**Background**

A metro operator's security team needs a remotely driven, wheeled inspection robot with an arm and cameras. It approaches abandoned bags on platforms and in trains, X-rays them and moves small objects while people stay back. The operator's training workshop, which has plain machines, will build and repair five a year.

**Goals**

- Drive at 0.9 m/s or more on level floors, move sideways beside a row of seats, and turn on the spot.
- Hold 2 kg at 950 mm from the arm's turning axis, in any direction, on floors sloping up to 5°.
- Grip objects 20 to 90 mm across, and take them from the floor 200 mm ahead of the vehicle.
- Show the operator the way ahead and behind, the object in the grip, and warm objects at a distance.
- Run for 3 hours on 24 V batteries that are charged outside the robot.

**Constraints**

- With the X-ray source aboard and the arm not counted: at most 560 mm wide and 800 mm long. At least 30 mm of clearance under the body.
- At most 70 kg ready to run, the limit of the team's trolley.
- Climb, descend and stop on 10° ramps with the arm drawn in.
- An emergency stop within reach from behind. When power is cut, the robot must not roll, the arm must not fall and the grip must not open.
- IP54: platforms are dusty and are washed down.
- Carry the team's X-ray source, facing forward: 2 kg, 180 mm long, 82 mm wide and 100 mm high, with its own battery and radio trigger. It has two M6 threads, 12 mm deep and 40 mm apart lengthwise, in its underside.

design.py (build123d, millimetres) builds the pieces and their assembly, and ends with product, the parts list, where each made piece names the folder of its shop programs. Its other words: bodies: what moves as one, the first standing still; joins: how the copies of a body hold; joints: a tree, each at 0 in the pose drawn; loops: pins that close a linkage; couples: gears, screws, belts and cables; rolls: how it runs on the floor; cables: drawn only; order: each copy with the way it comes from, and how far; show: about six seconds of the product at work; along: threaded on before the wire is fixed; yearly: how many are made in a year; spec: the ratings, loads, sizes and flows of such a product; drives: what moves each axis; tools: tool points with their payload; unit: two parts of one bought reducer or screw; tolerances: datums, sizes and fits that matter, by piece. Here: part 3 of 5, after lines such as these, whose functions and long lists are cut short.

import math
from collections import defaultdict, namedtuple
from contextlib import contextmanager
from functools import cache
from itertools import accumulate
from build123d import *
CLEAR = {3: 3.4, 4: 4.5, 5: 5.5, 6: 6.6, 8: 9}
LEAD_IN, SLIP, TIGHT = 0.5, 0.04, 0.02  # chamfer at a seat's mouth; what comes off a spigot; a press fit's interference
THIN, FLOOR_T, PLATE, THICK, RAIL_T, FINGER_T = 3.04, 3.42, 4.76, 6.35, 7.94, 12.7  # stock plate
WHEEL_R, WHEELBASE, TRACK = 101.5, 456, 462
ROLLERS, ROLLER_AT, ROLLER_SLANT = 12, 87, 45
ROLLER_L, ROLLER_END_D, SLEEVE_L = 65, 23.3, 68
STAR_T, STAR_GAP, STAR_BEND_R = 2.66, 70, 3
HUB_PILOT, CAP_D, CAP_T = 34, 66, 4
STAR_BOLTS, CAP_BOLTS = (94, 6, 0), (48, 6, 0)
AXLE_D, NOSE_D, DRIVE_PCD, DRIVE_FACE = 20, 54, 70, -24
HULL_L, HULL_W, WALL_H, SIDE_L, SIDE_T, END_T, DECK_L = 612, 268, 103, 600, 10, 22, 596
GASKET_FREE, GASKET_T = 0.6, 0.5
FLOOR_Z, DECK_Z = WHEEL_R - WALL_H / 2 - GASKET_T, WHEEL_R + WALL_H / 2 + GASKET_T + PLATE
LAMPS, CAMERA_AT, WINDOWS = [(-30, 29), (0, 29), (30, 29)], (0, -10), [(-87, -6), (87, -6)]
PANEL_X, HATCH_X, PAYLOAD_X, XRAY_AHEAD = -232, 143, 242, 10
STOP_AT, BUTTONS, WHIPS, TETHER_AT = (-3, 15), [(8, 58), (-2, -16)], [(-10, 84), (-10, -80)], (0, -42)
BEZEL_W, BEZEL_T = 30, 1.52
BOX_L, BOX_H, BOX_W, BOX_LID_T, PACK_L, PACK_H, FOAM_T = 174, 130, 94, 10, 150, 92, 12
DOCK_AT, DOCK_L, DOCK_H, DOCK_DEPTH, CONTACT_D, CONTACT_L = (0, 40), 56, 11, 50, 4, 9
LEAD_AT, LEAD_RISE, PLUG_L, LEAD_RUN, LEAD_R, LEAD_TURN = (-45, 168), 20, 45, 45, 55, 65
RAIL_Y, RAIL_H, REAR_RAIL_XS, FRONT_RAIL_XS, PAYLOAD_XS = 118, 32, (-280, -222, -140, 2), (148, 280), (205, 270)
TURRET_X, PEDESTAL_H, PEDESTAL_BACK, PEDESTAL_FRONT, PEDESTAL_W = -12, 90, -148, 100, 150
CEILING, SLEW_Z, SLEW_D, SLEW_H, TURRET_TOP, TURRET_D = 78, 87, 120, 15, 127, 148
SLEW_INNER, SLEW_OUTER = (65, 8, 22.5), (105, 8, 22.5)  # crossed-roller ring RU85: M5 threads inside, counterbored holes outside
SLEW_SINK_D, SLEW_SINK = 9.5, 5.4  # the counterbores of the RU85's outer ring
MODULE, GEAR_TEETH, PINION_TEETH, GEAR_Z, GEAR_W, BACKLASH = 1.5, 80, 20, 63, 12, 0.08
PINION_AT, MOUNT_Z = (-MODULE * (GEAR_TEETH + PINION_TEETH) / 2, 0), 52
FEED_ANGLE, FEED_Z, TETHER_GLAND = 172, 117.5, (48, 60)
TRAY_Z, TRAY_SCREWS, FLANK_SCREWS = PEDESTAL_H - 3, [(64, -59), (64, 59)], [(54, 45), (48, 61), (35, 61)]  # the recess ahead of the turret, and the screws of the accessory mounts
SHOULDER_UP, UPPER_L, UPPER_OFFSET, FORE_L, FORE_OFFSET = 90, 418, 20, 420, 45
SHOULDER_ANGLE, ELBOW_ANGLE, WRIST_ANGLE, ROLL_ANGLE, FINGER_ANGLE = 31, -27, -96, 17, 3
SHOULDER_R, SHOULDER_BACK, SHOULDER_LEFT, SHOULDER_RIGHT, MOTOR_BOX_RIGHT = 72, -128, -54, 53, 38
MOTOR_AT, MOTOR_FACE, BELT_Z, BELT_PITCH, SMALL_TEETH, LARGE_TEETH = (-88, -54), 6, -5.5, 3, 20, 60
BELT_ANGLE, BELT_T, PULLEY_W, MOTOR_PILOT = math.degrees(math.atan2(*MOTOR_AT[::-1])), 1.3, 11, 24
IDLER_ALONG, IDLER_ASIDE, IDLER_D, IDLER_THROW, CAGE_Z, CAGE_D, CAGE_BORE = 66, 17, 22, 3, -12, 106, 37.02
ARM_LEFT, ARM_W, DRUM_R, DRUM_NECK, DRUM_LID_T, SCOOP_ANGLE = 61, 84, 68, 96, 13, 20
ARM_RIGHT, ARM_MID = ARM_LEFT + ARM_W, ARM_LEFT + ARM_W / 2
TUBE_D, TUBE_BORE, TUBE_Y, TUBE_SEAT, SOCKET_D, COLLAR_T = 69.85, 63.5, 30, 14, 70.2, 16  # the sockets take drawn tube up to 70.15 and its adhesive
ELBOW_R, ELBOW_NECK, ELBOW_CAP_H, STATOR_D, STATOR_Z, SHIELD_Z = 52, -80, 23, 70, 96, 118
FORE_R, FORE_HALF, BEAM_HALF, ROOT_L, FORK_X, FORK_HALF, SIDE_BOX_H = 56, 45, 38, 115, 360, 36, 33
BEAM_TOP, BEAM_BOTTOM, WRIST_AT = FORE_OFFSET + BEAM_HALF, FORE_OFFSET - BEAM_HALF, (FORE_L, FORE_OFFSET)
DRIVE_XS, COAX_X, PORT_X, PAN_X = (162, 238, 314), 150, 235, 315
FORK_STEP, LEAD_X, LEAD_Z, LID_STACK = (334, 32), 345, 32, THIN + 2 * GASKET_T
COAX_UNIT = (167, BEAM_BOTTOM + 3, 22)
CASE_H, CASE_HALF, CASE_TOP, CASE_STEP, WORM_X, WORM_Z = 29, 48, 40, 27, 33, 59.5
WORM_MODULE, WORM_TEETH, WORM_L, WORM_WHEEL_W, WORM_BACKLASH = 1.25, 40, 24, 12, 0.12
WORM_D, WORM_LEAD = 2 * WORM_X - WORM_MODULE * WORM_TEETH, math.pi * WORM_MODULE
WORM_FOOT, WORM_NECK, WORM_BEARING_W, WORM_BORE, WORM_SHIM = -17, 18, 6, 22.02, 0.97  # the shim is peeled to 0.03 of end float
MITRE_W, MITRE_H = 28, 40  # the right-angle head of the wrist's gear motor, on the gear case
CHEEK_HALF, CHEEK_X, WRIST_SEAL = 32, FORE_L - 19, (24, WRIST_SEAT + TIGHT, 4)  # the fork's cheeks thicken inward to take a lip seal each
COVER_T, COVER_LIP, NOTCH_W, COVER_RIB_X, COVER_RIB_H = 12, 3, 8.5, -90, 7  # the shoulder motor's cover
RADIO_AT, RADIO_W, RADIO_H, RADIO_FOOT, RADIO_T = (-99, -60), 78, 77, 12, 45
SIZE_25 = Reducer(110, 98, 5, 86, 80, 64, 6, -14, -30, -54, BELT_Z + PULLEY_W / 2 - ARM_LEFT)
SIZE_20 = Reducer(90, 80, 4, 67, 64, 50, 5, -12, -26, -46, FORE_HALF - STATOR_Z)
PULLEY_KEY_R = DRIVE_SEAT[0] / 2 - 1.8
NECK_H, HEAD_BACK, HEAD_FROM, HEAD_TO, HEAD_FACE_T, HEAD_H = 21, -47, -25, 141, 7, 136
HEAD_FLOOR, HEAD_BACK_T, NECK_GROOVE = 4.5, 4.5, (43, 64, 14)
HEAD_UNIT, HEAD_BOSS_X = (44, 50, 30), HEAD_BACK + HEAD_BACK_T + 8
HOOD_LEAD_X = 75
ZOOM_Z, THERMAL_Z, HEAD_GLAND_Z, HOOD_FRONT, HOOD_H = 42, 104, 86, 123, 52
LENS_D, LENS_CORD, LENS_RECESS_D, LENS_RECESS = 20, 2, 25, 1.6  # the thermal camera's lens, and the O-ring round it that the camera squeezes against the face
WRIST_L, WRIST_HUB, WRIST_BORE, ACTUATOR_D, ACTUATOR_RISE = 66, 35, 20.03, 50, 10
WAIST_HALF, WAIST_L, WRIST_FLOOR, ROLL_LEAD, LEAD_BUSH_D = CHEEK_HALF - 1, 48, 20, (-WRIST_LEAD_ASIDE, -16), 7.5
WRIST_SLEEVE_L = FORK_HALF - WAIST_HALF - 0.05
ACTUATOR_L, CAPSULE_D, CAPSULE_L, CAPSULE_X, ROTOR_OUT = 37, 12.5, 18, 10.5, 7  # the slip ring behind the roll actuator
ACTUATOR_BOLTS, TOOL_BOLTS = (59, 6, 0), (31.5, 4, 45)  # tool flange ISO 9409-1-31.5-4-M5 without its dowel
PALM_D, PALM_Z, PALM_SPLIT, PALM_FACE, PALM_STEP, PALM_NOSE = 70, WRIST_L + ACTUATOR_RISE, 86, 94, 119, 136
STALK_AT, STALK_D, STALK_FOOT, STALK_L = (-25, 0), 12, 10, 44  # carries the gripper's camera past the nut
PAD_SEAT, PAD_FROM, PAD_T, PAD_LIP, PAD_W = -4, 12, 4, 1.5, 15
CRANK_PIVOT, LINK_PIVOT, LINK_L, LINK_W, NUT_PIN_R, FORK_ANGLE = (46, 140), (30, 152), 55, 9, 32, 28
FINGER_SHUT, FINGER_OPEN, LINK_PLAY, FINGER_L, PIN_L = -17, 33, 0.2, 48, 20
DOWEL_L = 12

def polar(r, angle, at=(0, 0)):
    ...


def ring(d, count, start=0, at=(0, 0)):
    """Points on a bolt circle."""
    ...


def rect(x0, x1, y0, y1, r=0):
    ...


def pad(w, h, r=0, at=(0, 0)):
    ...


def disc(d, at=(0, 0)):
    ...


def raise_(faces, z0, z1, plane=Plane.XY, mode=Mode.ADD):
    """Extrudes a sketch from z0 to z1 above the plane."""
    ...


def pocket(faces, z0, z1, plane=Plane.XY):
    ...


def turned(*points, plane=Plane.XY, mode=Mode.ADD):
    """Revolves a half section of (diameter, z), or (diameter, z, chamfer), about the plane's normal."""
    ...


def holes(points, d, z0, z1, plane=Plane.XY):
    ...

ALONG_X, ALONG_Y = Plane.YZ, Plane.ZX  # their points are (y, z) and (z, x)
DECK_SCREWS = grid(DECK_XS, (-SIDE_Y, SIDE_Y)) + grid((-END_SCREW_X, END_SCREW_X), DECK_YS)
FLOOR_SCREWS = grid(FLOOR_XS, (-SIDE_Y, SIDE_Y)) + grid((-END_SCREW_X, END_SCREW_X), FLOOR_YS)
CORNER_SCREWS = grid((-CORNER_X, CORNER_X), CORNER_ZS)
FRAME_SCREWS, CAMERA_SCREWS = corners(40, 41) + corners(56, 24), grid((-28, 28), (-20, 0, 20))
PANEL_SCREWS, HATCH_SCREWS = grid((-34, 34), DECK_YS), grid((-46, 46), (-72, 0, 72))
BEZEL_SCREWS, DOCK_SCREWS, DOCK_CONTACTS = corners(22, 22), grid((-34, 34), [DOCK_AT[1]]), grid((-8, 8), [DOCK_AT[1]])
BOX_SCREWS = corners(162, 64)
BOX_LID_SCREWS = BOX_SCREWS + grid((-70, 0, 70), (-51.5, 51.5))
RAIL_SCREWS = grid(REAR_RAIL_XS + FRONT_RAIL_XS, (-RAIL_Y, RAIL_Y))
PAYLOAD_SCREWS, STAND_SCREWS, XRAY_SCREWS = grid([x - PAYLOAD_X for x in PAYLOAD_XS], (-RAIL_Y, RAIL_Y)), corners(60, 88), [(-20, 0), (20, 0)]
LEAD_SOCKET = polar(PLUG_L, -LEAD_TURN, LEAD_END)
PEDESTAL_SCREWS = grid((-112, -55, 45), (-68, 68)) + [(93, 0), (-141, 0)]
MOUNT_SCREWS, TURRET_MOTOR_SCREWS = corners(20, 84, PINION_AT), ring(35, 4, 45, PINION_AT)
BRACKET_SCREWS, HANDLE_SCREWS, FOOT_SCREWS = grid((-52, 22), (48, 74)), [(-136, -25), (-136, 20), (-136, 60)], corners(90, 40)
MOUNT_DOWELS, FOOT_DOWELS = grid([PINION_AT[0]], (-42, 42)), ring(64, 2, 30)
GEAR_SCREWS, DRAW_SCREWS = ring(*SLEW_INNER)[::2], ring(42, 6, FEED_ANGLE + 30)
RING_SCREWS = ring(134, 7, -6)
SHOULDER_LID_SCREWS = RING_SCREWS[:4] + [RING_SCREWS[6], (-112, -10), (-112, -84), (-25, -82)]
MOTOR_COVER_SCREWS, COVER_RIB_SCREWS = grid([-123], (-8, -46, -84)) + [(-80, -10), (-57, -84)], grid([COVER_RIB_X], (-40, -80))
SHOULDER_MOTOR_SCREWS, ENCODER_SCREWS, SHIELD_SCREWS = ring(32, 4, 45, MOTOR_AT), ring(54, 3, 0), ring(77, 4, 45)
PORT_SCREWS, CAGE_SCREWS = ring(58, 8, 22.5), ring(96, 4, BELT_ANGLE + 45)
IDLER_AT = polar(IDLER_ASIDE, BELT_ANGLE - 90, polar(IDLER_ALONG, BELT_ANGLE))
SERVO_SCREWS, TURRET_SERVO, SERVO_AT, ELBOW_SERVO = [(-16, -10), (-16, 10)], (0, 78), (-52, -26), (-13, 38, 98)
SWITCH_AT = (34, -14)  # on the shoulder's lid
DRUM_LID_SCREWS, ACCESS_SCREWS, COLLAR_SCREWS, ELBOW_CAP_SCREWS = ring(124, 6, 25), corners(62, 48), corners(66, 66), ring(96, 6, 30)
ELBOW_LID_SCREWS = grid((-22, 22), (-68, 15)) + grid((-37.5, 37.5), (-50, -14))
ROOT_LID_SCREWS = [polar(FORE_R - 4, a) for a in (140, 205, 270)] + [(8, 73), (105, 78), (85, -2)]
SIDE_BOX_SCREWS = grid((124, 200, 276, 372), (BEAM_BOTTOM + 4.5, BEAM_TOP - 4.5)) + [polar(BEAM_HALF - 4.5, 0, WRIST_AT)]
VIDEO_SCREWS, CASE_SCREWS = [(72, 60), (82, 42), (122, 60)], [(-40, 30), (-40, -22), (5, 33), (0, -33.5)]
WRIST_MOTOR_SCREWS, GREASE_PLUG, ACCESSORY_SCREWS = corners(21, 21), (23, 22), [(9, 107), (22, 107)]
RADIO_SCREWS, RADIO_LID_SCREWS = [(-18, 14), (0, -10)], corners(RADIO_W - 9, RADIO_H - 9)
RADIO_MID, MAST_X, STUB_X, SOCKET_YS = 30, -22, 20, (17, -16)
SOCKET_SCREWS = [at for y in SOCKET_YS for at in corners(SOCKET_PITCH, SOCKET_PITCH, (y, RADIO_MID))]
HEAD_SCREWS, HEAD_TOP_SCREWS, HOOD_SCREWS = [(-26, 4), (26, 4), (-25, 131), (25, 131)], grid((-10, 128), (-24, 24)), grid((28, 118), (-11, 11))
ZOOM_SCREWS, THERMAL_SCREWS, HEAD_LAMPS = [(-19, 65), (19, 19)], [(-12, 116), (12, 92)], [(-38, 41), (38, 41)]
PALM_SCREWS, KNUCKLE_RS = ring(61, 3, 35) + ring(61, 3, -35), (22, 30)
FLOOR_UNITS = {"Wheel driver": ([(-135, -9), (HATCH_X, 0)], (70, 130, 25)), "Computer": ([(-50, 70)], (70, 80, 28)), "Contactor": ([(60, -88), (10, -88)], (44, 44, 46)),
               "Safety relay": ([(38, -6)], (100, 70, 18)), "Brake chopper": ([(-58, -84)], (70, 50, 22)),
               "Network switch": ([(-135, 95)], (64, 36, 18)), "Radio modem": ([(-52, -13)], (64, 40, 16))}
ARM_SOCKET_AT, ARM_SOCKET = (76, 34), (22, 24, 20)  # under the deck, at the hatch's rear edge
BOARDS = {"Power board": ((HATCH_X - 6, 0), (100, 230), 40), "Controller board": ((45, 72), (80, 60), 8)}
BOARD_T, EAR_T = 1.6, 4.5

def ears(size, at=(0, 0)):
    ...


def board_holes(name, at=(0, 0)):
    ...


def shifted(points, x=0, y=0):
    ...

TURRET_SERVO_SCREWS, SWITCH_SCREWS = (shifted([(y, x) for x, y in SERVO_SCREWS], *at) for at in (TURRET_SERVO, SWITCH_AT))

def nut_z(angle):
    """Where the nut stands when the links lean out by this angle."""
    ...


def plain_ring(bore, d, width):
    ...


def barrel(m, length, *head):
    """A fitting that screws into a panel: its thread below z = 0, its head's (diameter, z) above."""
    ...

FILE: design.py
@cache
def make_coax_plug():
    with BuildPart() as p:
        turned((0, -6), (8, -6), (8, 0), (14, 0), (14, 19), (7, 19), (7, 26), (0, 26))
        raise_(pad(17, 17, 2), 3, 20)
        turned((0, 7), (15, 7), (15, 22, 1), (10, 22), (10, 28, 1), (0, 28), plane=Plane((0, 0, 11.5), z_dir=(1, 0, 0)))
    return p.part


def make_battery_socket():
    return barrel(16, 9, (26, 4), (14, 4), (14, 9, 0.5))


@cache
def make_battery_plug():
    with BuildPart() as p:
        turned((0, 9), (14 - SLIP, 9), (14 - SLIP, 4), (26, 4), (26, LEAD_RISE + 13, 4), (0, LEAD_RISE + 13))
        turned((0, 0), (20, 0), (20, 24), (25, 24), (25, PLUG_L, 1), (13.24, PLUG_L), (13.24, PLUG_L + 1), (0, PLUG_L + 1), plane=Plane((0, 0, LEAD_RISE), z_dir=(1, 0, 0)))
    return p.part


@cache
def make_conduit():
    bend = Pos(LEAD_RUN, -LEAD_R)
    ribs = [Pos(x, 0) for x in range(5, LEAD_RUN, 9)] + [bend * Rot(0, 0, -a) * Pos(0, LEAD_R) for a in range(5, LEAD_TURN, 9)]
    wall = (disc(18) - disc(13.2)).face()
    with BuildPart() as p:
        raise_(wall, 0, LEAD_RUN, ALONG_X)
        revolve(ALONG_X.offset(LEAD_RUN) * wall, Axis(bend.position, (0, 0, -1)), LEAD_TURN)
        for rib in ribs:
            turned((16, -2.5), (22, -2.5, 1), (22, 2.5, 1), (16, 2.5), plane=Plane(rib * ALONG_X.location))
    return p.part


@cache
def block(w, h, t, r=2):
    with BuildPart() as p:
        raise_(pad(w, h, r), 0, t)
    return p.part


def make_infrared_lamp():
    return block(46, 32, 5, 4)


def make_video_transmitter():
    return block(50, 50, 8)


def make_head_window():
    return plain_ring(0, 42, 2)


@cache
def make_battery_pack():
    with BuildPart() as p:
        raise_(pad(PACK_L - 0.6, PACK_H - 0.6, 10), 0, BOX_W - 3)
        chamfer(p.edges().group_by(Axis.Z)[0], 1)
        pocket(rect(-60, 60, PACK_H / 2 - DOCK_H - 1, PACK_H), 0, DOCK_DEPTH)  # takes the dock one way round only
        holes(DOCK_CONTACTS, CONTACT_D, DOCK_DEPTH, DOCK_DEPTH + CONTACT_L + 1)
        pocket(pad(90, 64, 8), BOX_W - 23, BOX_W)  # a well for four fingers, bridged by the handle
        raise_(pad(92, 14), BOX_W - 7, BOX_W - 3)
    return p.part


@cache
def make_battery_dock():
    with BuildPart() as p:
        raise_(pad(DOCK_L + 22, DOCK_H, 2, DOCK_AT), 0, EAR_T)
        raise_(pad(DOCK_L, DOCK_H, 2, DOCK_AT), EAR_T, DOCK_DEPTH - 0.5)
        for at in DOCK_CONTACTS:
            turned((0, -1), (CONTACT_D, -1), (CONTACT_D, CONTACT_L, 1), (0, CONTACT_L), plane=Plane((*at, DOCK_DEPTH)))
        holes(DOCK_SCREWS, CLEAR[3], 0, EAR_T)
    return p.part


@cache
def eared_unit(size):
    with BuildPart() as p:
        raise_(pad(size[0], size[1] + 20, 3), 0, EAR_T)
        raise_(pad(*size[:2], 2), EAR_T, size[2])
        holes(ears(size), CLEAR[3], 0, EAR_T)
    return p.part


def make_floor_unit(name):
    return eared_unit(FLOOR_UNITS[name][1])


@cache
def make_module():
    with BuildPart() as p:
        raise_(pad(42, 28, 3), 0, 3)
        raise_(rect(-11, 21, -14, 14, 3), 3, 11)
        holes(SERVO_SCREWS, CLEAR[3], 0, 3)
    return p.part


@cache
def tapped_block(face, height, m, screws):
    """A module that hangs under z = 0 on screws."""
    with BuildPart() as p:
        raise_(pad(*face), -height, 0)
        holes(screws, m, -8, 0)
    return p.part


def make_small_drive():
    return tapped_block((24, 40, 2), 14, 3, ((0, -8), (0, 8)))


def make_coax_adapter():
    return tapped_block((32, 30, 2), 16, 3, ((0, -8), (0, 8)))


def make_video_server():
    return tapped_block((66, 40, 3, (97, 47)), 20, 4, tuple(VIDEO_SCREWS))


def make_zoom_camera():
    return tapped_block((50, 60, 4, (0, ZOOM_Z)), 90, 3, tuple(ZOOM_SCREWS))


@cache
def make_thermal_camera():
    with BuildPart() as p:
        raise_(pad(32, 32, 3, (0, THERMAL_Z)), -40, 0)
        raise_(disc(LENS_D, (0, THERMAL_Z)), 0, HEAD_FACE_T - 1)
        holes(THERMAL_SCREWS, 3, -8, 0)
    return p.part


@cache
def make_x_ray_source():
    with BuildPart() as p:
        raise_(rect(-36, 36, 0, 84, 10), -50, 40, ALONG_X)
        turned((0, 40), (66, 40), (66, 84), (70, 84), (70, 130, 6), (40, 130), (36, 124), (0, 124), plane=Plane((0, 0, 35), z_dir=(1, 0, 0)))
        raise_(rect(-48, 20, -28, 28, 8), 84, 100)
        pocket(rect(-40, 0, -20, 20, 4), 94, 100)
        for side in (-1, 1):  # the ribs of its accessory rails
            raise_([rect(50, 62, x, x + 5) for x in range(-48, 24, 10)], *sorted((side * 36, side * 41)), ALONG_Y)
        holes(shifted(XRAY_SCREWS, -XRAY_AHEAD), 6, 0, 12)
    return p.part


ROBOT, UPRIGHT, FLIP = Rot(0, 0, 90), Location(), Rot(180, 0, 0)
TO_X, TO_Y, FROM_X = ALONG_X.location, ALONG_Y.location, ALONG_X.location * Rot(0, 180, 0)
UP, DOWN, AHEAD, BEHIND, LEFT, RIGHT = (0, 0, 1), (0, 0, -1), (1, 0, 0), (-1, 0, 0), (0, 1, 0), (0, -1, 0)
SIDES = [ROBOT * Rot(0, 0, a) * Pos(0, -HULL_W / 2, WHEEL_R) * Rot(90, 0, 0) for a in (0, 180)]
ENDS = [ROBOT * Rot(0, 0, a) * Pos(0, -HULL_L / 2, WHEEL_R) * Rot(90, 0, 0) for a in (-90, 90)]
FLOOR, DECK, PANEL = ROBOT * Pos(0, 0, FLOOR_Z), ROBOT * Pos(0, 0, DECK_Z), ROBOT * Pos(PANEL_X, 0, DECK_Z + GASKET_T + PLATE)
PAYLOAD = ROBOT * Pos(PAYLOAD_X, 0, DECK_Z + RAIL_H + PLATE)
TURRET = ROBOT * Pos(TURRET_X, 0, DECK_Z)
SHOULDER = TURRET * Pos(0, 0, TURRET_TOP + SHOULDER_UP) * Rot(90, 0, 0)
RADIO = SHOULDER * Pos(*RADIO_AT, SHOULDER_LEFT - THICK) * Rot(0, 180, 0)
FEED = TURRET * Rot(0, 0, FEED_ANGLE) * Pos(TURRET_D / 2, 0, FEED_Z) * TO_X
UPPER = SHOULDER * Rot(0, 0, SHOULDER_ANGLE)
ELBOW = UPPER * Pos(UPPER_L, UPPER_OFFSET)
FORE = ELBOW * Rot(0, 0, ELBOW_ANGLE)
FORK = FORE * Pos(*WRIST_AT)
WORM = FORK * Pos(WORM_X, 0, WORM_Z) * TO_Y
WRIST = FORK * Rot(0, 0, WRIST_ANGLE)
HAND = WRIST * Rot(0, 90, 0) * Rot(0, 0, ROLL_ANGLE)
FINGERS = [HAND * Rot(0, 0, a) * Rot(90, 0, 0) for a in (0, 120, 240)]
PAN = FORE * Pos(PAN_X, BEAM_TOP) * TO_Y
HEAD = PAN * Pos(0, 0, ACTUATOR_RISE + NECK_H) * Rot(0, 0, 90)
FACE, CROWN = HEAD * Pos(HEAD_TO, 0, 0) * TO_X, HEAD * Pos(0, 0, HEAD_H + GASKET_T)

# Each wheel: its side, its end of that side (which is also the hand of its rollers), and how it stands
WHEELS = {"rear right": (0, 1, 21), "front right": (0, -1, 5), "front left": (1, 1, 5), "rear left": (1, -1, 20)}


def axle_frame(wheel):
    side, hand, _ = WHEELS[wheel]
    return SIDES[side] * Pos(-hand * WHEELBASE / 2, 0)


def spun_frame(wheel):
    return axle_frame(wheel) * Rot(0, 0, WHEELS[wheel][2])


def point(frame, at=(0, 0, 0)):
    return [round(v, 4) for v in (frame * Pos(*at)).position]


def direction(frame, way=UP):
    return [round(v, 6) for v in ((frame * Pos(*way)).position - frame.position).normalized()]


# ---------------------------------------------------------------- putting it together, in order
# Screws and fittings without a lock nut go in with medium threadlocker, which also seals through holes
PLACES, BODIES, JOINS, JOINTS, LOOPS, ORDER = defaultdict(list), defaultdict(list, hull=[]), [], [], [], []
BENCH = [ORDER]


def copy_of(piece, body, place):
    PLACES[piece].append(place)
    BODIES[body].append(f"{piece}-{len(PLACES[piece])}")
    return BODIES[body][-1]


def step(names, place, way, travel):
    BENCH[-1].append({"put": names, "from": direction(place, way), "travel": travel} if any("put" in s for s in BENCH[-1]) else {"put": names})


def put(piece, body, *places, way=UP, travel=60, press=(), glue=()):
    """Brings copies of a piece in from the side that way points to, in the first one's frame."""
    names = [copy_of(piece, body, place) for place in places]
    step(names, places[0], way, travel)
    JOINS.extend([name, other, how] for name in names for others, how in ((press, "press"), (glue, "glue")) for other in others)
    return names[0]


def unit(*parts, way=UP, travel=60):
    """Brings in the parts (piece, body, place) of one bought unit together."""
    names = [copy_of(*part) for part in parts]
    step(names, parts[0][2], way, travel)
    return names


def screws(m, length, body, frame, points, z, under=False, head="Cap", reach=2):
    return put(f"{head} screw M{m}x{length}", body, *[frame * Pos(*p, z) * (FLIP if under else UPRIGHT) for p in points], travel=length + reach)


def lay(piece, body, frame, z=0, way=UP):
    """A gasket in the gap that begins at z."""
    put(piece, body, frame * Pos(0, 0, z + (GASKET_T - GASKET_FREE) / 2), way=way, travel=30)


def dowels(body, frame, points, z, tight_in, way=UP):
    put("Dowel", body, *[frame * Pos(*p, z - DOWEL_L / 2) for p in points], way=way, travel=DOWEL_L, press=[tight_in])


def bearing(name, place, outer, inner, housing=None, way=UP, travel=40, how="press"):
    """Pressed or bonded into the housing, if one is named; gives the inner ring."""
    rings = unit((f"Bearing {name} outer", outer, place), (f"Bearing {name} inner", inner, place), way=way, travel=travel)
    if housing:
        JOINS.append([rings[0], housing, how])
    return rings[1]


@contextmanager
def aside(name, place, way=UP, travel=120):
    """A group that is built on the bench and then brought in."""
    BENCH.append([])
    yield
    ORDER.append({"group": name, "steps": BENCH.pop()})
    step(["@" + name], place, way, travel)


def joint(name, on, moves, frame, kind="hinge", **more):
    JOINTS.append({"name": name, "type": kind, "on": on, "moves": moves, "at": point(frame), "axis": direction(frame), **more})


def fit_wheel_drive(wheel):
    at, spun = axle_frame(wheel), spun_frame(wheel)
    with aside(f"{wheel} bearings", at, DOWN, 165):
        housing = put("Axle housing", "hull", at)
        rings = [bearing("6004", at * Pos(0, 0, -12), "hull", wheel, housing, DOWN, how="glue")]
        put("Bearing spacer", wheel, at)
        rings.append(bearing("6004", at * Pos(0, 0, 12), "hull", wheel, housing, how="glue"))
        put("Axle", wheel, spun, way=DOWN, travel=150, press=rings)
        put("Axle seal", "hull", at * Pos(0, 0, 24.5), press=[housing])
    screws(5, 20, "hull", at, ring(DRIVE_PCD, 4), 0)
    unit(("Wheel motor", "hull", at * Pos(0, 0, DRIVE_FACE)), ("Wheel motor shaft", wheel, spun * Pos(0, 0, DRIVE_FACE)), way=DOWN, travel=24)
    screws(5, 20, "hull", at, ring(DRIVE_PCD, 4, 45), DRIVE_FACE - 8, under=True)
    put("Seal sleeve", wheel, spun * Pos(0, 0, 24), travel=105)
    put("Axle key", wheel, spun * Pos(6.5, 0, 90), way=AHEAD)
    joint(wheel, "hull", wheel, Pos(point(at, (0, 0, (TRACK - HULL_W) / 2))) * ROBOT * TO_Y)


def fit_wheel(wheel):
    hand, hub = WHEELS[wheel][1], spun_frame(wheel) * Pos(0, 0, (TRACK - HULL_W) / 2)
    outside = STAR_GAP / 2 + STAR_T
    with aside(f"{wheel} wheel", hub):
        put("Wheel hub", wheel, hub)
        for face in (hub, hub * FLIP):
            put("Star plate right" if hand > 0 else "Star plate left", wheel, face * Pos(0, 0, STAR_GAP / 2))
            screws(5, 10, wheel, face, ring(*STAR_BOLTS), outside, head="Button")
        for k in range(ROLLERS):
            at, roller = hub * Rot(0, 0, 360 * k / ROLLERS) * Pos(ROLLER_AT, 0) * Rot(-hand * ROLLER_SLANT, 0, 0), f"{wheel} roller {k + 1}"
            unit(("Roller sleeve", wheel, at), ("Roller", roller, at), way=AHEAD, travel=40)
            screws(5, 80, wheel, at, [(0, 0)], SLEEVE_L / 2 + STAR_T)
            put("Lock nut", wheel, at * FLIP * Pos(0, 0, SLEEVE_L / 2 + STAR_T), travel=10)
            joint(roller, wheel, roller, at)
    put("Axle washer", wheel, hub * Pos(0, 0, 25))
    screws(8, 20, wheel, hub, [(0, 0)], 29)
    put("Hub cap", wheel, hub * Pos(0, 0, outside))
    screws(4, 12, wheel, hub, ring(*CAP_BOLTS), outside + CAP_T)


def fit_hull():
    put("Floor", "hull", FLOOR * Pos(0, 0, -FLOOR_T))
    for name, (places, size) in FLOOR_UNITS.items():
        put(name, "hull", *[FLOOR * Pos(*at) for at in places])
        screws(3, 8, "hull", FLOOR, [h for at in places for h in ears(size, at)], EAR_T)
    for (name, (at, _, height)), spacer in zip(BOARDS.items(), ("Board post", "Board spacer")):
        put(spacer, "hull", *[FLOOR * Pos(*h) for h in board_holes(name, at)])
        put(name, "hull", FLOOR * Pos(*at, height))
        screws(3, 6, "hull", FLOOR, board_holes(name, at), height + BOARD_T)
    lay("Floor gasket", "hull", FLOOR)
    for k, end in enumerate(ENDS):
        with aside(f"hull end {k + 1}", end, LEFT):
            put("Hull end", "hull", end)
            put("Lamp", "hull", *[end * Pos(*at) for at in LAMPS])
            put("Driving camera", "hull", end * Pos(*CAMERA_AT))
            put("Infrared lamp", "hull", *[end * Pos(*at, -5) for at in WINDOWS])
            put("Window frame", "hull", *[end * Pos(*at) for at in WINDOWS])
            put("Camera plate", "hull", end * Pos(*CAMERA_AT))
            screws(3, 10, "hull", end, [h for at in WINDOWS for h in shifted(FRAME_SCREWS, *at)] + shifted(CAMERA_SCREWS, *CAMERA_AT), PLATE, head="Button")
    for k, side in enumerate(SIDES):
        with aside(f"hull side {k + 1}", side, LEFT):
            put("Hull side", "hull", side)
            put("Battery dock", "hull", side)
            screws(3, 10, "hull", side, DOCK_SCREWS, EAR_T)
            put("Battery box", "hull", side * Rot(0, 0, 180 * k))
            put("Battery vent", "hull", ROBOT * Pos(LEAD_AT[0], (2 * k - 1) * LEAD_AT[1], 2 * WHEEL_R - DECK_Z) * FLIP)
            put("Battery socket", "hull", lead_frames(2 * k - 1)[0])
            screws(5, 20, "hull", side, BOX_SCREWS, -SIDE_T, under=True)
            for wheel in WHEELS:
                if WHEELS[wheel][0] == k:
                    fit_wheel_drive(wheel)
        screws(4, 16, "hull", side, CORNER_SCREWS, 0)
    screws(4, 10, "hull", FLOOR, FLOOR_SCREWS, -FLOOR_T, under=True)


def fit_turret():
    pinion = TURRET * Pos(*PINION_AT) * Rot(0, 0, 180 / PINION_TEETH)
    with aside("pedestal", TURRET):
        pedestal = put("Pedestal", "hull", TURRET)
        with aside("pinion and bearing", TURRET, DOWN, 100):  # the pinion stands on its hub while the bearing is pressed on
            spur = put("Turret pinion", "turret pinion", pinion)
            JOINS.append([bearing("6804", pinion * Pos(0, 0, CEILING), "hull", "turret pinion", pedestal, how="glue"), spur, "press"])
        put("Gland", "hull", TURRET * Pos(PEDESTAL_BACK, *TETHER_GLAND) * FROM_X)
        put("Rear bracket", "hull", TURRET * Pos(PEDESTAL_BACK - THICK, 0) * TO_X, way=DOWN)
        screws(4, 12, "hull", TURRET * TO_X, BRACKET_SCREWS, PEDESTAL_BACK - THICK, under=True)
        unit(("Slew ring outer", "hull", TURRET * Pos(0, 0, SLEW_Z)), ("Slew ring inner", "turret", TURRET * Pos(0, 0, SLEW_Z)))
        screws(5, 20, "hull", TURRET, ring(*SLEW_OUTER), SLEW_Z + SLEW_H - SLEW_SINK)
        with aside("shoulder block", TURRET):
            plate = put("Turret plate", "turret", TURRET)
            dowels("turret", TURRET, FOOT_DOWELS, TURRET_TOP, plate)
            put("Shoulder housing", "turret", SHOULDER, way=LEFT)
            screws(6, 20, "turret", TURRET, FOOT_SCREWS, TURRET_TOP - 11, under=True)
            put("Turret seal", "turret", TURRET * Pos(0, 0, SLEW_Z + SLEW_H - 8), way=DOWN, press=[plate])
            put("Gland", "turret", FEED)
            put("Breather", "turret", SHOULDER * Pos(SHOULDER_BACK, -34, 3) * FROM_X)
        put("Turret gear", "turret", TURRET * Pos(0, 0, GEAR_Z), way=DOWN, travel=120)
        screws(5, 35, "turret", TURRET, GEAR_SCREWS, GEAR_Z, under=True)
        screws(6, 55, "turret", TURRET, DRAW_SCREWS, GEAR_Z, under=True)  # through the ring's bore: they clamp it between gear and plate
        with aside("turret drive", TURRET, DOWN):
            bridge = put("Motor bridge", "hull", TURRET)
            dowels("hull", TURRET, MOUNT_DOWELS, CEILING, bridge)
            _, shaft = unit(("Turret motor", "hull", TURRET * Pos(*PINION_AT, MOUNT_Z)), ("Turret motor shaft", "turret pinion", pinion * Pos(0, 0, MOUNT_Z)), way=DOWN)
            screws(4, 12, "hull", TURRET, TURRET_MOTOR_SCREWS, MOUNT_Z + 5)
        JOINS.append([spur, shaft, "glue"])  # keyed, with retaining compound
        screws(4, 30, "hull", TURRET, MOUNT_SCREWS, MOUNT_Z + 3, under=True)
    joint("turret", "hull", "turret", TURRET * Pos(0, 0, SLEW_Z + SLEW_H / 2), range=[-170, 170])
    joint("turret pinion", "hull", "turret pinion", pinion * Pos(0, 0, MOUNT_Z))


def lead_frames(side):
    """The plug on a battery box, its conduit, and the plug on the deck; side is 1 on the left."""
    box = DECK * Pos(LEAD_AT[0], side * LEAD_AT[1])
    return box, box * Pos(PLUG_L, 0, LEAD_RISE) * (UPRIGHT if side > 0 else FLIP), DECK * Pos(LEAD_SOCKET[0], side * LEAD_SOCKET[1]) * Rot(0, 0, 180 - side * LEAD_TURN)


def fit_deck():
    lay("Deck gasket", "hull", DECK, -PLATE - GASKET_T)
    with aside("deck", DECK):
        put("Deck", "hull", DECK * Pos(0, 0, -PLATE))
        for rail in ("Rear rail", "Front rail"):
            put(rail, "hull", *[DECK * Pos(0, y + RAIL_T / 2) * Rot(90, 0, 0) for y in (-RAIL_Y, RAIL_Y)], way=LEFT)
        screws(4, 12, "hull", DECK, RAIL_SCREWS, -PLATE, under=True)
        under = DECK * Pos(0, 0, -PLATE)
        put("Arm socket", "hull", under * Pos(*ARM_SOCKET_AT) * FLIP)
        screws(3, 8, "hull", under, ears(ARM_SOCKET, ARM_SOCKET_AT), -EAR_T, under=True)
        put("Servo drive", "hull", under * Pos(*TURRET_SERVO) * Rot(0, 0, 90) * FLIP)
        screws(3, 8, "hull", under, TURRET_SERVO_SCREWS, -3, under=True)
        sockets = [lead_frames(side)[2] for side in (-1, 1)]
        put("Battery socket", "hull", *sockets)
        put("Socket nut", "hull", *[at * Pos(0, 0, -PLATE) * FLIP for at in sockets])
        fit_turret()
        screws(5, 16, "hull", TURRET, PEDESTAL_SCREWS, -PLATE, under=True)
    screws(4, 12, "hull", DECK, DECK_SCREWS, 0)
    lay("Panel gasket", "hull", DECK * Pos(PANEL_X, 0))  # the deck's and the panel's leads are plugged through the two openings
    with aside("control panel", PANEL, travel=50):
        bezel = PANEL * Pos(*BUTTONS[1])
        put("Control panel", "hull", PANEL * Pos(0, 0, -PLATE))
        put("Switch bezel", "hull", bezel)
        screws(3, 6, "hull", bezel, BEZEL_SCREWS, BEZEL_T)
        put("Stop button", "hull", PANEL * Pos(*STOP_AT))
        put("Stop nut", "hull", PANEL * Pos(*STOP_AT, -PLATE) * FLIP)
        put("Push button", "hull", PANEL * Pos(*BUTTONS[0]), bezel * Pos(0, 0, BEZEL_T))
        put("Tether plug", "hull", PANEL * Pos(*TETHER_AT))
        put("Whip antenna", "hull", *[PANEL * Pos(*at) for at in WHIPS])
        put("Panel nut", "hull", *[PANEL * Pos(*at, -PLATE) * FLIP for at in BUTTONS + WHIPS + [TETHER_AT]])
    screws(4, 10, "hull", PANEL, PANEL_SCREWS, 0)
    put("Handle", "hull", TURRET * Pos(0, 0, PEDESTAL_H), travel=20)
    screws(4, 12, "hull", TURRET, HANDLE_SCREWS, PEDESTAL_H + THICK)
    screws(3, 6, "hull", TURRET, TRAY_SCREWS, TRAY_Z)
    screws(3, 6, "hull", TURRET * TO_Y, FLANK_SCREWS, -PEDESTAL_W / 2, under=True)
    lay("Hatch gasket", "hull", DECK * Pos(HATCH_X, 0))
    put("Hatch", "hull", DECK * Pos(HATCH_X, 0, GASKET_T))
    screws(4, 10, "hull", DECK, shifted(HATCH_SCREWS, HATCH_X), GASKET_T + PLATE)
    put("Payload plate", "hull", PAYLOAD * Pos(0, 0, -PLATE))
    screws(4, 12, "hull", PAYLOAD, PAYLOAD_SCREWS, 0)
    with aside("payload", PAYLOAD):
        put("Payload stand", "hull", PAYLOAD)
        put("X ray source", "hull", PAYLOAD * Pos(XRAY_AHEAD, 0, 45))
        screws(6, 16, "hull", PAYLOAD, XRAY_SCREWS, 39, under=True)
    screws(4, 12, "hull", PAYLOAD, STAND_SCREWS, 7)


def fit_batteries():
    for k, side in enumerate(SIDES):
        put("Battery pack", "hull", side, travel=110)
        lay("Battery gasket", "hull", side, BOX_W)
        with aside(f"battery lid {k + 1}", side):
            lid = put("Battery lid", "hull", side * Pos(0, 0, BOX_W + GASKET_T))
            put("Battery pad", "hull", side * Pos(0, 0, BOX_W + GASKET_T + 5 - FOAM_T), way=DOWN, glue=[lid])  # the pack squeezes it by 29%
        screws(4, 16, "hull", side, BOX_LID_SCREWS, BOX_W + GASKET_T + BOX_LID_T)
        box, conduit, deck = lead_frames(2 * k - 1)
        with aside(f"battery lead {k + 1}", box):
            hose = put("Conduit", "hull", conduit)
            for plug, socket_number in ((box, k + 1), (deck, k + 3)):
                put("Battery plug", "hull", plug, way=BEHIND, press=[hose, f"Battery socket-{socket_number}"])  # a gland nut and a bayonet


def reducer(joint_name, at, on, moves):
    parts = unit((f"{joint_name} circular spline", on, at[0]), (f"{joint_name} flexspline", moves, at[1]), (f"{joint_name} wave generator", f"{joint_name.lower()} input", at[0]), travel=120)
    joint(f"{joint_name.lower()} input", on, f"{joint_name.lower()} input", at[2])
    return parts[1:]


def fit_brake(at, on, moves, spins, shaft, output):
    """The brake on a reducer's input shaft, and over it the encoder on its output tube."""
    put("Brake hub", spins, at, glue=[shaft])
    unit(("Brake", on, at), ("Brake disc", spins, at))
    JOINS.append([unit(("Encoder", on, at * Pos(0, 0, 10)), ("Encoder ring", moves, at * Pos(0, 0, 10)))[1], output, "press"])
    screws(3, 22, on, at, ENCODER_SCREWS, 16)  # they end 2 inside the cage or shield, and are tightened with a centring foil in the encoder's gap

def fit_shoulder():
    face, motor = Pos(0, 0, ARM_LEFT), SHOULDER * Pos(*MOTOR_AT, MOTOR_FACE) * FLIP
    output, shaft = reducer("Shoulder", (SHOULDER * face, UPPER * face, SHOULDER), "turret", "upper arm")
    screws(5, 25, "turret", SHOULDER * face, ring(SIZE_25.pcd, 8, 22.5), SIZE_25.flange_from)
    with aside("shoulder seal", SHOULDER):
        holder = put("Shoulder ring", "turret", SHOULDER * Pos(0, 0, SHOULDER_RIGHT))
        put("Shoulder seal", "turret", SHOULDER * Pos(0, 0, SHOULDER_RIGHT), press=[holder])
    screws(4, 12, "turret", SHOULDER, RING_SCREWS, SHOULDER_RIGHT + 5, head="Button")
    _, motor_shaft = unit(("Shoulder motor", "turret", motor), ("Shoulder motor shaft", "shoulder rotor", motor), way=DOWN, travel=90)
    screws(3, 10, "turret", SHOULDER, SHOULDER_MOTOR_SCREWS, MOTOR_FACE - 5, under=True, head="Button")
    lay("Motor gasket", "turret", SHOULDER, MOTOR_BOX_RIGHT)
    put("Motor cover", "turret", SHOULDER * Pos(0, 0, MOTOR_BOX_RIGHT))
    screws(3, 10, "turret", SHOULDER, MOTOR_COVER_SCREWS[:3], MOTOR_BOX_RIGHT + COVER_LIP)
    screws(3, 20, "turret", SHOULDER, MOTOR_COVER_SCREWS[3:], MOTOR_BOX_RIGHT + COVER_T)
    screws(3, 6, "turret", SHOULDER, COVER_RIB_SCREWS, MOTOR_BOX_RIGHT + COVER_T + COVER_RIB_H, head="Button")
    put("Pulley key", "shoulder input", SHOULDER * Pos(PULLEY_KEY_R, 0, BELT_Z), way=AHEAD, travel=8)
    put("Large pulley", "shoulder input", SHOULDER * Pos(0, 0, BELT_Z), way=DOWN, glue=[shaft])  # slides over its key up to the collar, with retaining compound
    put("Small pulley", "shoulder rotor", SHOULDER * Pos(*MOTOR_AT, BELT_Z), way=DOWN, glue=[motor_shaft])  # on a flat, with retaining compound
    ORDER.append({"put": [copy_of("Belt", "turret", SHOULDER * Pos(0, 0, BELT_Z))], "in_place": "wound"})  # an endless belt, slipped on slack before its tensioner
    idler = SHOULDER * Pos(*IDLER_AT, MOTOR_FACE - 5) * Rot(0, 0, BELT_ANGLE) * FLIP
    unit(("Tensioner hub", "turret", idler), ("Tensioner roller", "tensioner", idler))
    screws(4, 25, "turret", idler, [(IDLER_THROW, 0)], 16)
    joint("tensioner", "turret", "tensioner", idler)
    outboard = SHOULDER * Pos(0, 0, CAGE_Z) * FLIP
    JOINS.append([bearing("6805", outboard, "turret", "shoulder input"), shaft, "glue"])
    put("Bearing cage", "turret", SHOULDER, way=DOWN)  # for a new belt it lifts off with brake and encoder; pulley, bearing and brake hub stay on the shaft
    screws(4, 50, "turret", SHOULDER, CAGE_SCREWS, CAGE_Z - 8, under=True)
    fit_brake(outboard * Pos(0, 0, 8), "turret", "upper arm", "shoulder input", shaft, output)
    lay("Shoulder gasket", "turret", SHOULDER, SHOULDER_LEFT, DOWN)
    with aside("shoulder lid", SHOULDER, DOWN):
        put("Shoulder lid", "turret", SHOULDER * Pos(0, 0, SHOULDER_LEFT - THICK))
        put("Servo drive", "turret", SHOULDER * Pos(*SERVO_AT, SHOULDER_LEFT))
        put("Arm network switch", "turret", SHOULDER * Pos(*SWITCH_AT, SHOULDER_LEFT) * Rot(0, 0, 90))
        screws(3, 8, "turret", SHOULDER, shifted(SERVO_SCREWS, *SERVO_AT) + SWITCH_SCREWS, SHOULDER_LEFT + 3)
    screws(4, 12, "turret", SHOULDER, SHOULDER_LID_SCREWS, SHOULDER_LEFT - THICK, under=True)
    # Leaning back, the tube stops 3 degrees short of the right gooseneck antenna
    joint("shoulder", "turret", "upper arm", SHOULDER * face, range=[-SHOULDER_ANGLE, 166 - SHOULDER_ANGLE])
    joint("shoulder rotor", "turret", "shoulder rotor", motor * FLIP)


def fit_radio():
    put("Radio box", "turret", RADIO)
    screws(5, 16, "turret", RADIO, RADIO_SCREWS, 10)
    put("Radio socket", "turret", RADIO * Pos(RADIO_W / 2, SOCKET_YS[0], RADIO_MID) * TO_X, travel=12)
    put("Radio plug", "turret", RADIO * Pos(RADIO_W / 2, SOCKET_YS[1], RADIO_MID) * TO_X, travel=12)
    screws(3, 8, "turret", RADIO * TO_X, SOCKET_SCREWS, RADIO_W / 2 + 3, reach=40)
    lay("Radio gasket", "turret", RADIO, RADIO_T)
    with aside("radio lid", RADIO, travel=40):
        lid = put("Radio lid", "turret", RADIO * Pos(0, 0, RADIO_T + GASKET_T))
        put("Video transmitter", "turret", RADIO * Pos(-2, 0, RADIO_T + GASKET_T) * FLIP, glue=[lid])  # on thermal tape
    screws(3, 8, "turret", RADIO, RADIO_LID_SCREWS, RADIO_T + GASKET_T + THIN)
    put("Stub antenna", "turret", RADIO * Pos(STUB_X, RADIO_H / 2, RADIO_MID) * TO_Y)
    put("Mast antenna", "turret", RADIO * Pos(MAST_X, RADIO_H / 2, RADIO_MID) * TO_Y)


def fit_elbow():
    face = Pos(0, 0, FORE_HALF) * FLIP
    housing = put("Elbow housing", "upper arm", ELBOW)
    output, shaft = reducer("Elbow", (ELBOW * face, FORE * face, ELBOW * Pos(0, 0, STATOR_Z)), "upper arm", "forearm")
    screws(4, 20, "upper arm", ELBOW * face, ring(SIZE_20.pcd, 8, 22.5), SIZE_20.flange_from)
    put("Elbow seal", "upper arm", ELBOW * face * Pos(0, 0, -7), press=[housing])
    stator, rotor = unit(("Elbow stator", "upper arm", ELBOW * Pos(0, 0, STATOR_Z)), ("Elbow rotor", "elbow input", ELBOW * Pos(0, 0, STATOR_Z)))
    JOINS.extend([[stator, housing, "glue"], [rotor, shaft, "glue"]])
    with aside("rotor bearing", ELBOW):
        shield = put("Bearing shield", "upper arm", ELBOW * Pos(0, 0, SHIELD_Z))
        JOINS.append([bearing("6805", ELBOW * Pos(0, 0, SHIELD_Z), "upper arm", "elbow input", shield, DOWN), shaft, "glue"])
    brake = ELBOW * Pos(0, 0, SHIELD_Z + 8)
    screws(3, 16, "upper arm", brake, SHIELD_SCREWS, 0)
    fit_brake(brake, "upper arm", "forearm", "elbow input", shaft, output)
    lay("Elbow cap gasket", "upper arm", ELBOW, ARM_RIGHT)
    put("Elbow cap", "upper arm", ELBOW * Pos(0, 0, ARM_RIGHT))
    screws(3, 30, "upper arm", ELBOW, ELBOW_CAP_SCREWS, ARM_RIGHT + ELBOW_CAP_H, head="Button")
    servo, lid = ELBOW * Pos(*ELBOW_SERVO) * Rot(-90, 0, 0), ELBOW * Pos(0, ELBOW_R + GASKET_T, ARM_MID) * TO_Y
    put("Servo drive", "upper arm", servo)
    screws(3, 8, "upper arm", servo, SERVO_SCREWS, 3)
    lay("Elbow lid gasket", "upper arm", lid, -GASKET_T)
    put("Elbow lid", "upper arm", lid)
    screws(3, 8, "upper arm", lid, ELBOW_LID_SCREWS, THIN, head="Button")
    # Folding over the top, the head stops 5 degrees short of the shoulder housing
    joint("elbow", "upper arm", "forearm", ELBOW * Pos(0, 0, FORE_HALF), range=[-150 - ELBOW_ANGLE, 128 - ELBOW_ANGLE])


def screw_collar(at):
    """Each screw comes in sideways between the two collars."""
    for hole in COLLAR_SCREWS:
        name = copy_of("Cap screw M5x25", "upper arm", at * Pos(*hole, COLLAR_T))
        ORDER.append({"put": [name], "path": [[40 * v for v in direction(at)], [120 * v for v in direction(at, hole)]]})


def fit_upper_arm():
    put("Arm drum", "upper arm", UPPER)
    screws(6, 16, "upper arm", UPPER, ring(SIZE_25.out_pcd, 8), ARM_LEFT + 8)
    lay("Drum gasket", "upper arm", UPPER, ARM_RIGHT)
    put("Drum lid", "upper arm", UPPER * Pos(0, 0, ARM_RIGHT))
    screws(4, 20, "upper arm", UPPER, DRUM_LID_SCREWS, ARM_RIGHT + DRUM_LID_T, head="Button")
    access = UPPER * Pos(0, 0, ARM_RIGHT + DRUM_LID_T - 4)
    lay("Access gasket", "upper arm", access, -GASKET_T)
    put("Access plate", "upper arm", access)
    screws(3, 8, "upper arm", access, ACCESS_SCREWS, THIN, head="Button")
    collars = UPPER * Pos(DRUM_NECK, TUBE_Y, ARM_MID) * TO_X, UPPER * Pos(UPPER_L + ELBOW_NECK, TUBE_Y, ARM_MID) * FROM_X
    with aside("arm tube", collars[0]):
        tube = put("Arm tube", "upper arm", collars[0] * Pos(0, 0, -TUBE_SEAT))
        for at in collars:
            collar = put("Tube collar", "upper arm", at, way=DOWN, glue=[tube])
            for turn in (0, 180):
                put("Tube pin", "upper arm", at * Rot(0, 0, turn) * Pos(0, ARM_W / 2 - 12, COLLAR_T / 2) * TO_Y, travel=16, press=[collar])
    screw_collar(collars[0])
    with aside("elbow", collars[0]):
        fit_elbow()
    screw_collar(collars[1])


def fit_actuator(name, on, moves, at, angle=0, **more):
    unit(("Actuator", on, at), ("Actuator flange", moves, at * Rot(0, 0, angle)))
    screws(3, 10, on, at, ring(*ACTUATOR_BOLTS), 5)
    joint(name, on, moves, at, **more)


def fit_forearm():
    forearm = put("Forearm", "forearm", FORE, way=DOWN)
    screws(5, 12, "forearm", FORE, ring(SIZE_20.out_pcd, 8), FORE_HALF - 5, under=True)
    put("Video server", "forearm", FORE * Pos(0, 0, FORE_HALF - 5), way=DOWN, travel=100)
    screws(4, 10, "forearm", FORE, VIDEO_SCREWS, FORE_HALF)
    adapter = FORE * Pos(*COAX_UNIT) * TO_Y * FLIP
    put("Coax adapter", "forearm", adapter, way=BEHIND, travel=100)
    screws(3, 8, "forearm", adapter, [(0, -8), (0, 8)], 3)
    screws(3, 6, "forearm", FORE * TO_Y, ACCESSORY_SCREWS, BEAM_TOP)
    put("Coax plug", "forearm", FORE * Pos(COAX_X, BEAM_TOP) * TO_Y * Rot(0, 0, 35))
    put("Grommet", "forearm", FORE * Pos(LEAD_X, BEAM_TOP, LEAD_Z) * TO_Y, press=[forearm])
    port = FORE * Pos(PORT_X, BEAM_TOP + GASKET_T) * TO_Y
    lay("Port gasket", "forearm", port, -GASKET_T)
    put("Port lid", "forearm", port)
    screws(3, 8, "forearm", port, PORT_SCREWS, THIN)
    rings = [bearing("6804", WRIST * Pos(0, 0, -FORK_HALF - 7), "forearm", "wrist", forearm, travel=100, how="glue")]
    put("Wrist seal", "forearm", WRIST * Pos(0, 0, -FORK_HALF), travel=100, press=[forearm])
    put("Wrist spacer", "wrist", WRIST * Pos(0, 0, -FORK_HALF), travel=100)
    body = put("Wrist body", "wrist", WRIST, way=AHEAD, travel=90)
    put("Wrist spacer", "wrist", WRIST * Pos(0, 0, FORK_HALF - WRIST_SLEEVE_L))
    put("Wrist seal", "forearm", WRIST * Pos(0, 0, CHEEK_HALF), press=[forearm])
    rings.append(bearing("6804", WRIST * Pos(0, 0, FORK_HALF), "forearm", "wrist", forearm, how="glue"))
    shaft = put("Wrist shaft", "wrist", WRIST, travel=110, press=rings)
    put("Lead grip", "wrist", WRIST * Pos(0, 0, -FORE_HALF) * FLIP, press=[shaft])  # the leads turn with the shaft, and only their coil works
    put("Wrist pin", "wrist", WRIST * Pos(0, -WRIST_HUB / 2, 24) * TO_Y, travel=70, press=[body])
    put("Lead bush", "wrist", WRIST * Pos(WRIST_FLOOR, *ROLL_LEAD) * TO_X, travel=70, press=[body, shaft])
    worm, motor = WORM * Rot(0, 0, -90 - WORM_TEETH * WRIST_ANGLE), Pos(0, 0, CASE_STEP)
    with aside("wrist gear", FORK):
        put("Gear case", "forearm", FORK * Pos(0, 0, FORE_HALF))
        bearing("7900", WORM * Pos(0, 0, WORM_FOOT - WORM_BEARING_W), "forearm", "worm", travel=70)
        screws(4, 10, "forearm", FORK * Pos(0, 0, FORE_HALF) * TO_X, [GREASE_PLUG], -CASE_HALF, under=True)
    put("Wrist key", "wrist", WRIST * Pos(4.5, 0, 57.5), way=AHEAD, travel=8)
    put("Worm wheel", "wrist", WRIST * Pos(0, 0, WORM_Z))
    put("Wrist washer", "wrist", WRIST * Pos(0, 0, WORM_Z + 6))
    screws(5, 10, "wrist", WRIST, [(0, 0)], WORM_Z + 7.5, head="Button")
    with aside("worm and bearing", WORM, travel=60):
        spindle = put("Worm", "worm", worm)
        JOINS.append([bearing("7900", WORM * Pos(0, 0, WORM_NECK), "forearm", "worm"), spindle, "press"])
    ORDER[-1].update(lead=WORM_LEAD, at=point(WORM))  # it is wound in through the wheel's teeth, and its foot slides into the lower bearing
    put("Worm shim", "forearm", WORM * Pos(0, 0, WORM_NECK + WORM_BEARING_W))
    unit(("Wrist motor", "forearm", WORM * motor), ("Wrist motor shaft", "worm", worm * motor * Rot(0, 180, 0)))  # its spigot closes the bearings, and its shaft drives by a flat
    screws(3, 40, "forearm", WORM * motor, WRIST_MOTOR_SCREWS, MITRE_H - 5)
    lay("Gear gasket", "forearm", FORK, FORE_HALF + CASE_H)
    put("Gear lid", "forearm", FORK * Pos(0, 0, FORE_HALF + CASE_H + GASKET_T))
    screws(3, 40, "forearm", FORK, CASE_SCREWS, FORE_HALF + CASE_H + GASKET_T + THIN)
    lay("Forearm gasket", "forearm", FORE, -FORE_HALF - GASKET_T, DOWN)
    put("Forearm lid", "forearm", FORE * Pos(0, 0, -FORE_HALF - GASKET_T - THIN), way=DOWN)
    screws(3, 10, "forearm", FORE, ROOT_LID_SCREWS, -FORE_HALF - GASKET_T - THIN, under=True)
    lay("Side box gasket", "forearm", FORE, -FORE_HALF - LID_STACK, DOWN)
    with aside("side box", FORE, DOWN):
        put("Side box", "forearm", FORE * Pos(0, 0, -FORE_HALF))
        for x in DRIVE_XS:
            drive = FORE * Pos(x, BEAM_TOP - 3, -FORE_HALF - 15) * TO_Y
            put("Small drive", "forearm", drive, way=AHEAD)
            screws(3, 8, "forearm", drive, [(0, -8), (0, 8)], 3)
    screws(3, 40, "forearm", FORE, SIDE_BOX_SCREWS, -FORE_HALF - SIDE_BOX_H, under=True)
    # The head overhangs the wrist: above 35 degrees the controller first turns it aside
    joint("wrist pitch", "forearm", "wrist", FORK, range=[-130 - WRIST_ANGLE, 90 - WRIST_ANGLE], after={"head pan": 90})
    joint("worm", "forearm", "worm", WORM)
    capsule = WRIST * Pos(CAPSULE_X, 0) * TO_X
    case, rotor = unit(("Slip ring", "wrist", capsule), ("Slip ring rotor", "hand", capsule))
    fit_actuator("wrist roll", "wrist", "hand", WRIST * Pos(WRIST_L, 0) * TO_X, ROLL_ANGLE, range=[-180, 180])
    JOINS.extend([[case, body, "glue"], [rotor, "Actuator flange-1", "press"]])
    fit_actuator("head pan", "forearm", "head", PAN, range=[-90, 90])


def fit_finger(k, plane, nut):
    lean, half = Rot(0, 0, -FINGER_ANGLE), FINGER_T / 2
    crank, link = plane * Pos(*CRANK_PIVOT) * lean, plane * Pos(*LINK_PIVOT) * lean
    finger = plane * Pos(*polar(LINK_L, 90 - FINGER_ANGLE, LINK_PIVOT))
    nut_pin = plane * Pos(NUT_PIN_R, nut_z(FINGER_ANGLE))
    put("Nut pin", "grip nut", nut_pin * Pos(0, 0, -PIN_L / 2), travel=PIN_L, press=[nut])
    cheeks = {}
    for piece, body, at in (("Crank", f"crank {k}", crank), ("Finger link", f"link {k}", link)):
        cheeks[body] = [put(piece, body, at * Pos(0, 0, z), way=way, travel=10) for z, way in ((half + LINK_PLAY, UP), (-half - LINK_PLAY - THIN, DOWN))]
        put("Link pin", body, at * Pos(0, 0, -PIN_L / 2), travel=PIN_L, press=cheeks[body])
    with aside(f"finger {k}", plane, LEFT):
        tip = put("Finger", f"finger {k}", finger * Pos(0, 0, -half))
        put("Finger pad", f"finger {k}", finger * Pos(0, 0, -PAD_W / 2), way=BEHIND, glue=[tip])
    for body, at in ((f"crank {k}", crank), (f"link {k}", link)):
        put("Link pin", body, at * Pos(0, LINK_L, -PIN_L / 2), travel=PIN_L, press=cheeks[body])
        joint(body, "hand", body, at, range=[FINGER_ANGLE - FINGER_OPEN, FINGER_ANGLE - FINGER_SHUT])
    joint(f"finger {k}", f"crank {k}", f"finger {k}", crank * Pos(0, LINK_L), range=[FINGER_SHUT - FINGER_ANGLE, FINGER_OPEN - FINGER_ANGLE])
    LOOPS.append({"between": [f"finger {k}", f"link {k}"], "at": point(finger), "axis": direction(plane)})
    LOOPS.append({"between": [f"crank {k}", "grip nut"], "at": point(nut_pin), "axis": direction(plane), "type": "slot", "along": direction(crank, polar(1, FORK_ANGLE))})


def fit_gripper():
    plate = put("Palm plate", "hand", HAND)
    put("Cable bush", "hand", HAND * Pos(0, 0, PALM_Z + 4), press=[plate])  # its barbs are left off
    screws(5, 12, "hand", HAND, ring(*TOOL_BOLTS), PALM_Z + 4)
    motor, stands = HAND * Pos(0, 0, PALM_NOSE - 3), nut_z(FINGER_ANGLE)
    with aside("gripper", HAND):
        put("Palm", "hand", HAND)
        unit(("Grip motor", "hand", motor), ("Grip screw", "grip screw", motor), way=DOWN, travel=70)
        screws(3, 8, "hand", HAND, ring(17, 2, 90), PALM_NOSE, head="Button")
        nut = put("Grip nut", "grip nut", HAND * Pos(0, 0, stands))
        put("Camera stalk", "hand", HAND * Pos(*STALK_AT, PALM_FACE), glue=["Palm-1"])  # with retaining compound
        put("Grip camera", "hand", HAND * Pos(*STALK_AT, PALM_FACE + STALK_L))
        for plane in FINGERS:
            put("Knuckle", "hand", plane * Pos(0, 0, -FINGER_T / 2), way=AHEAD)
        screws(3, 12, "hand", HAND, [h for r in KNUCKLE_RS for h in ring(2 * r, 3)], PALM_SPLIT + 3.5, under=True)
        for k, plane in enumerate(FINGERS, 1):
            fit_finger(k, plane, nut)
    screws(3, 16, "hand", HAND, PALM_SCREWS, PALM_FACE)
    joint("grip", "hand", "grip nut", HAND * Pos(0, 0, stands), "slide", range=[round(nut_z(a) - stands, 2) for a in (FINGER_SHUT, FINGER_OPEN)])
    joint("grip screw", "hand", "grip screw", motor)


def fit_head():
    put("Head neck", "head", HEAD * Pos(0, 0, -NECK_H))
    put("Head body", "head", HEAD)
    screws(5, 35, "head", HEAD, ring(*TOOL_BOLTS), HEAD_FLOOR)
    lay("Head end gasket", "head", FACE, -GASKET_T)
    with aside("head face", FACE):
        put("Head face", "head", FACE)
        put("Zoom camera", "head", FACE, way=DOWN)
        put("Lens seal", "head", FACE * Pos(0, THERMAL_Z, LENS_RECESS / 2), way=DOWN)
        put("Thermal camera", "head", FACE, way=DOWN)
        screws(3, 10, "head", FACE, ZOOM_SCREWS + THERMAL_SCREWS, 4)
        put("Head window", "head", FACE * Pos(0, ZOOM_Z, HEAD_FACE_T - 3), glue=["Head face-1"])
        put("Lamp", "head", *[FACE * Pos(*at, HEAD_FACE_T) for at in HEAD_LAMPS])
    screws(3, 10, "head", FACE, HEAD_SCREWS, 4)
    lay("Head end gasket", "head", HEAD * TO_X, HEAD_FROM, DOWN)
    with aside("head back", HEAD, BEHIND, 40):
        put("Head back", "head", HEAD)
        put("Gland", "head", HEAD * Pos(HEAD_BACK, 0, HEAD_GLAND_Z) * FROM_X)
        put("Panel nut", "head", HEAD * Pos(HEAD_BACK + HEAD_BACK_T, 0, HEAD_GLAND_Z) * TO_X)
        bosses = HEAD * Pos(HEAD_BOSS_X, 0, ZOOM_Z) * TO_X * Rot(0, 0, 90)
        put("Head server", "head", bosses)
        screws(3, 10, "head", bosses, ears(HEAD_UNIT), EAR_T)
    screws(3, 10, "head", HEAD * TO_X, HEAD_SCREWS, HEAD_FROM - 4, under=True)
    lay("Head top gasket", "head", HEAD, HEAD_H)
    with aside("hood", HEAD):
        hood = CROWN * Pos(0, 0, THIN)
        put("Head hood", "head", hood)
        put("Rangefinder", "head", hood * Pos(HOOD_FRONT, 0, 30) * TO_X)
        top = put("Head top", "head", CROWN, way=DOWN)
        put("Cable bush", "head", CROWN * Pos(HOOD_LEAD_X, 0) * FLIP, press=[top])
        screws(3, 8, "head", CROWN, HOOD_SCREWS, 0, under=True)
    screws(3, 8, "head", CROWN, HEAD_TOP_SCREWS, THIN, head="Button")


fit_hull()
fit_deck()
fit_batteries()
for each in WHEELS:
    fit_wheel(each)
fit_shoulder()
fit_upper_arm()
fit_forearm()
fit_gripper()
fit_head()
fit_radio()

BEDDED = {"Deck-1": ["Pedestal-1", "Rear rail-1", "Rear rail-2", "Front rail-1", "Front rail-2"],
          **{f"Hull side-{k}": ["Hull end-1", "Hull end-2", f"Battery box-{k}", f"Axle housing-{2 * k - 1}", f"Axle housing-{2 * k}"] for k in (1, 2)},
          **{f"Hull end-{k}": [f"Infrared lamp-{2 * k - 1}", f"Infrared lamp-{2 * k}"] for k in (1, 2)},
          "Shoulder housing-1": ["Turret plate-1", "Shoulder ring-1"], "Shoulder lid-1": ["Radio box-1"], "Arm drum-1": ["Tube collar-1"], "Elbow housing-1": ["Tube collar-2"],
          "Forearm-1": ["Gear case-1"], "Head body-1": ["Head neck-1"], "Head top-1": ["Head hood-1"]}
JOINS.extend([other, name, "glue"] for name, others in BEDDED.items() for other in others)

# ---------------------------------------------------------------- cables
# Power cores are drawn one by one, other leads as one sheath round their cores; small plugs and ties are left off
# Cores with thin ETFE walls: 10 mm2 is 5.5 across, 4 mm2 3.6, 2.5 mm2 3, 0.75 mm2 1.6.
# Supply: two packs of 24 V, each on 4 mm2 through a 30 A fuse and an ideal diode of the power board, so that neither feeds the other.
# Drive rail: 24 V, 40 A (966 W of motors), on 10 mm2 through both contactors and back to three fuses on the board, each with 2.5 mm2 behind it:
#   rear wheels 25 A and front wheels 25 A (12.5 A rated, 20 A at peak); turret and arm 20 A (15 A rated). The brake chopper takes what the motors give back.
#   The fuller pack may feed all, so the controller shares 25 A out among drives and brakes; the wheels have their peak torque up to 60% of full speed.
# Logic: 24 V, fused 5 A, through the main switch to three converters of 12 V, 3 A, each with a resettable fuse, and one of 5 V, 1 A (controller):
#   hull 2.3 A (computer, switch, modem, driving cameras); arm 2.3 A (switch, transmitter, video, head); lamps 1.7 A.
# The packs plug in by latching Mini-Fit Sr and the drive branches into female XT60, so no plug of the one fits a plug or socket of the other.
# Lamps: white (1 A) and infrared (0.7 A) each have a transistor that the controller switches; the lamp button is one of its inputs.
# Stop: the button's two contacts go to the safety relay, whose four outputs take 24 V, 2 A through a fuse of their own, not from the drive rail.
#   Outputs A and B each feed one contactor by a lead without a live core; each coil has its own plug, transistor and sense line. The relay watches both mirror contacts.
#   Outputs C and D are the yellow stop line to every drive: its two torque-off inputs, which also feed and switch its brake. So the brakes close though rolling wheels hold the rail up.
#   The controller drops the relay on a lost link. Only a reset from the console arms it again, and only if A and B both fell; the contactors close once the rail is precharged.
# Wheel motors with their encoders and brakes: one hybrid lead each (phases 1.5 mm2) to the wheel driver at their end; CAN from the controller.
# Turret motor, encoder and brake: a hybrid lead (0.75 mm2) to the servo drive under the deck, which hangs on the arm socket.
# The trunk is five loose strands, so that it can twist: 24 V and its return (2.5 mm2), 12 V with CAN (4 x 0.5 mm2), the stop line (2 x 0.25 mm2), and slim Ethernet.
#   It plugs into the arm socket beside the hatch and runs through the hollow turret, shoulder and elbow, from drive to drive.
# Shoulder motor (1 mm2) and elbow motor (0.75 mm2) with their Hall sensors, brakes and ring encoders: short leads to the servo drive in their housing.
# Wrist pitch, head pan, wrist roll and gripper motors (0.25 mm2) with their sensors: the three drives in the side box.
#   The gripper's motor and camera pass the roll axis by a slip ring. Their leads and the roll's take the pitch in a loose coil, whose radius goes from 26 to 17.
# Video: computer, video server and head server send over Ethernet, which loops through a switch in the shoulder; its third port and 12 V go to the transmitter.
# Driving cameras: the computer. Gripper camera: the video server in the forearm. The X-ray source has its own battery and no lead.
# The head's cameras, rangefinder and lamps: the head server, which takes 12 V and Ethernet over the one coaxial lead from the coax adapter in the forearm.
CABLES = []
SHEATH, RED, ORANGE, BLUE, YELLOW = (f"{colour} rubber" for colour in ("black", "red", "orange", "blue", "yellow"))
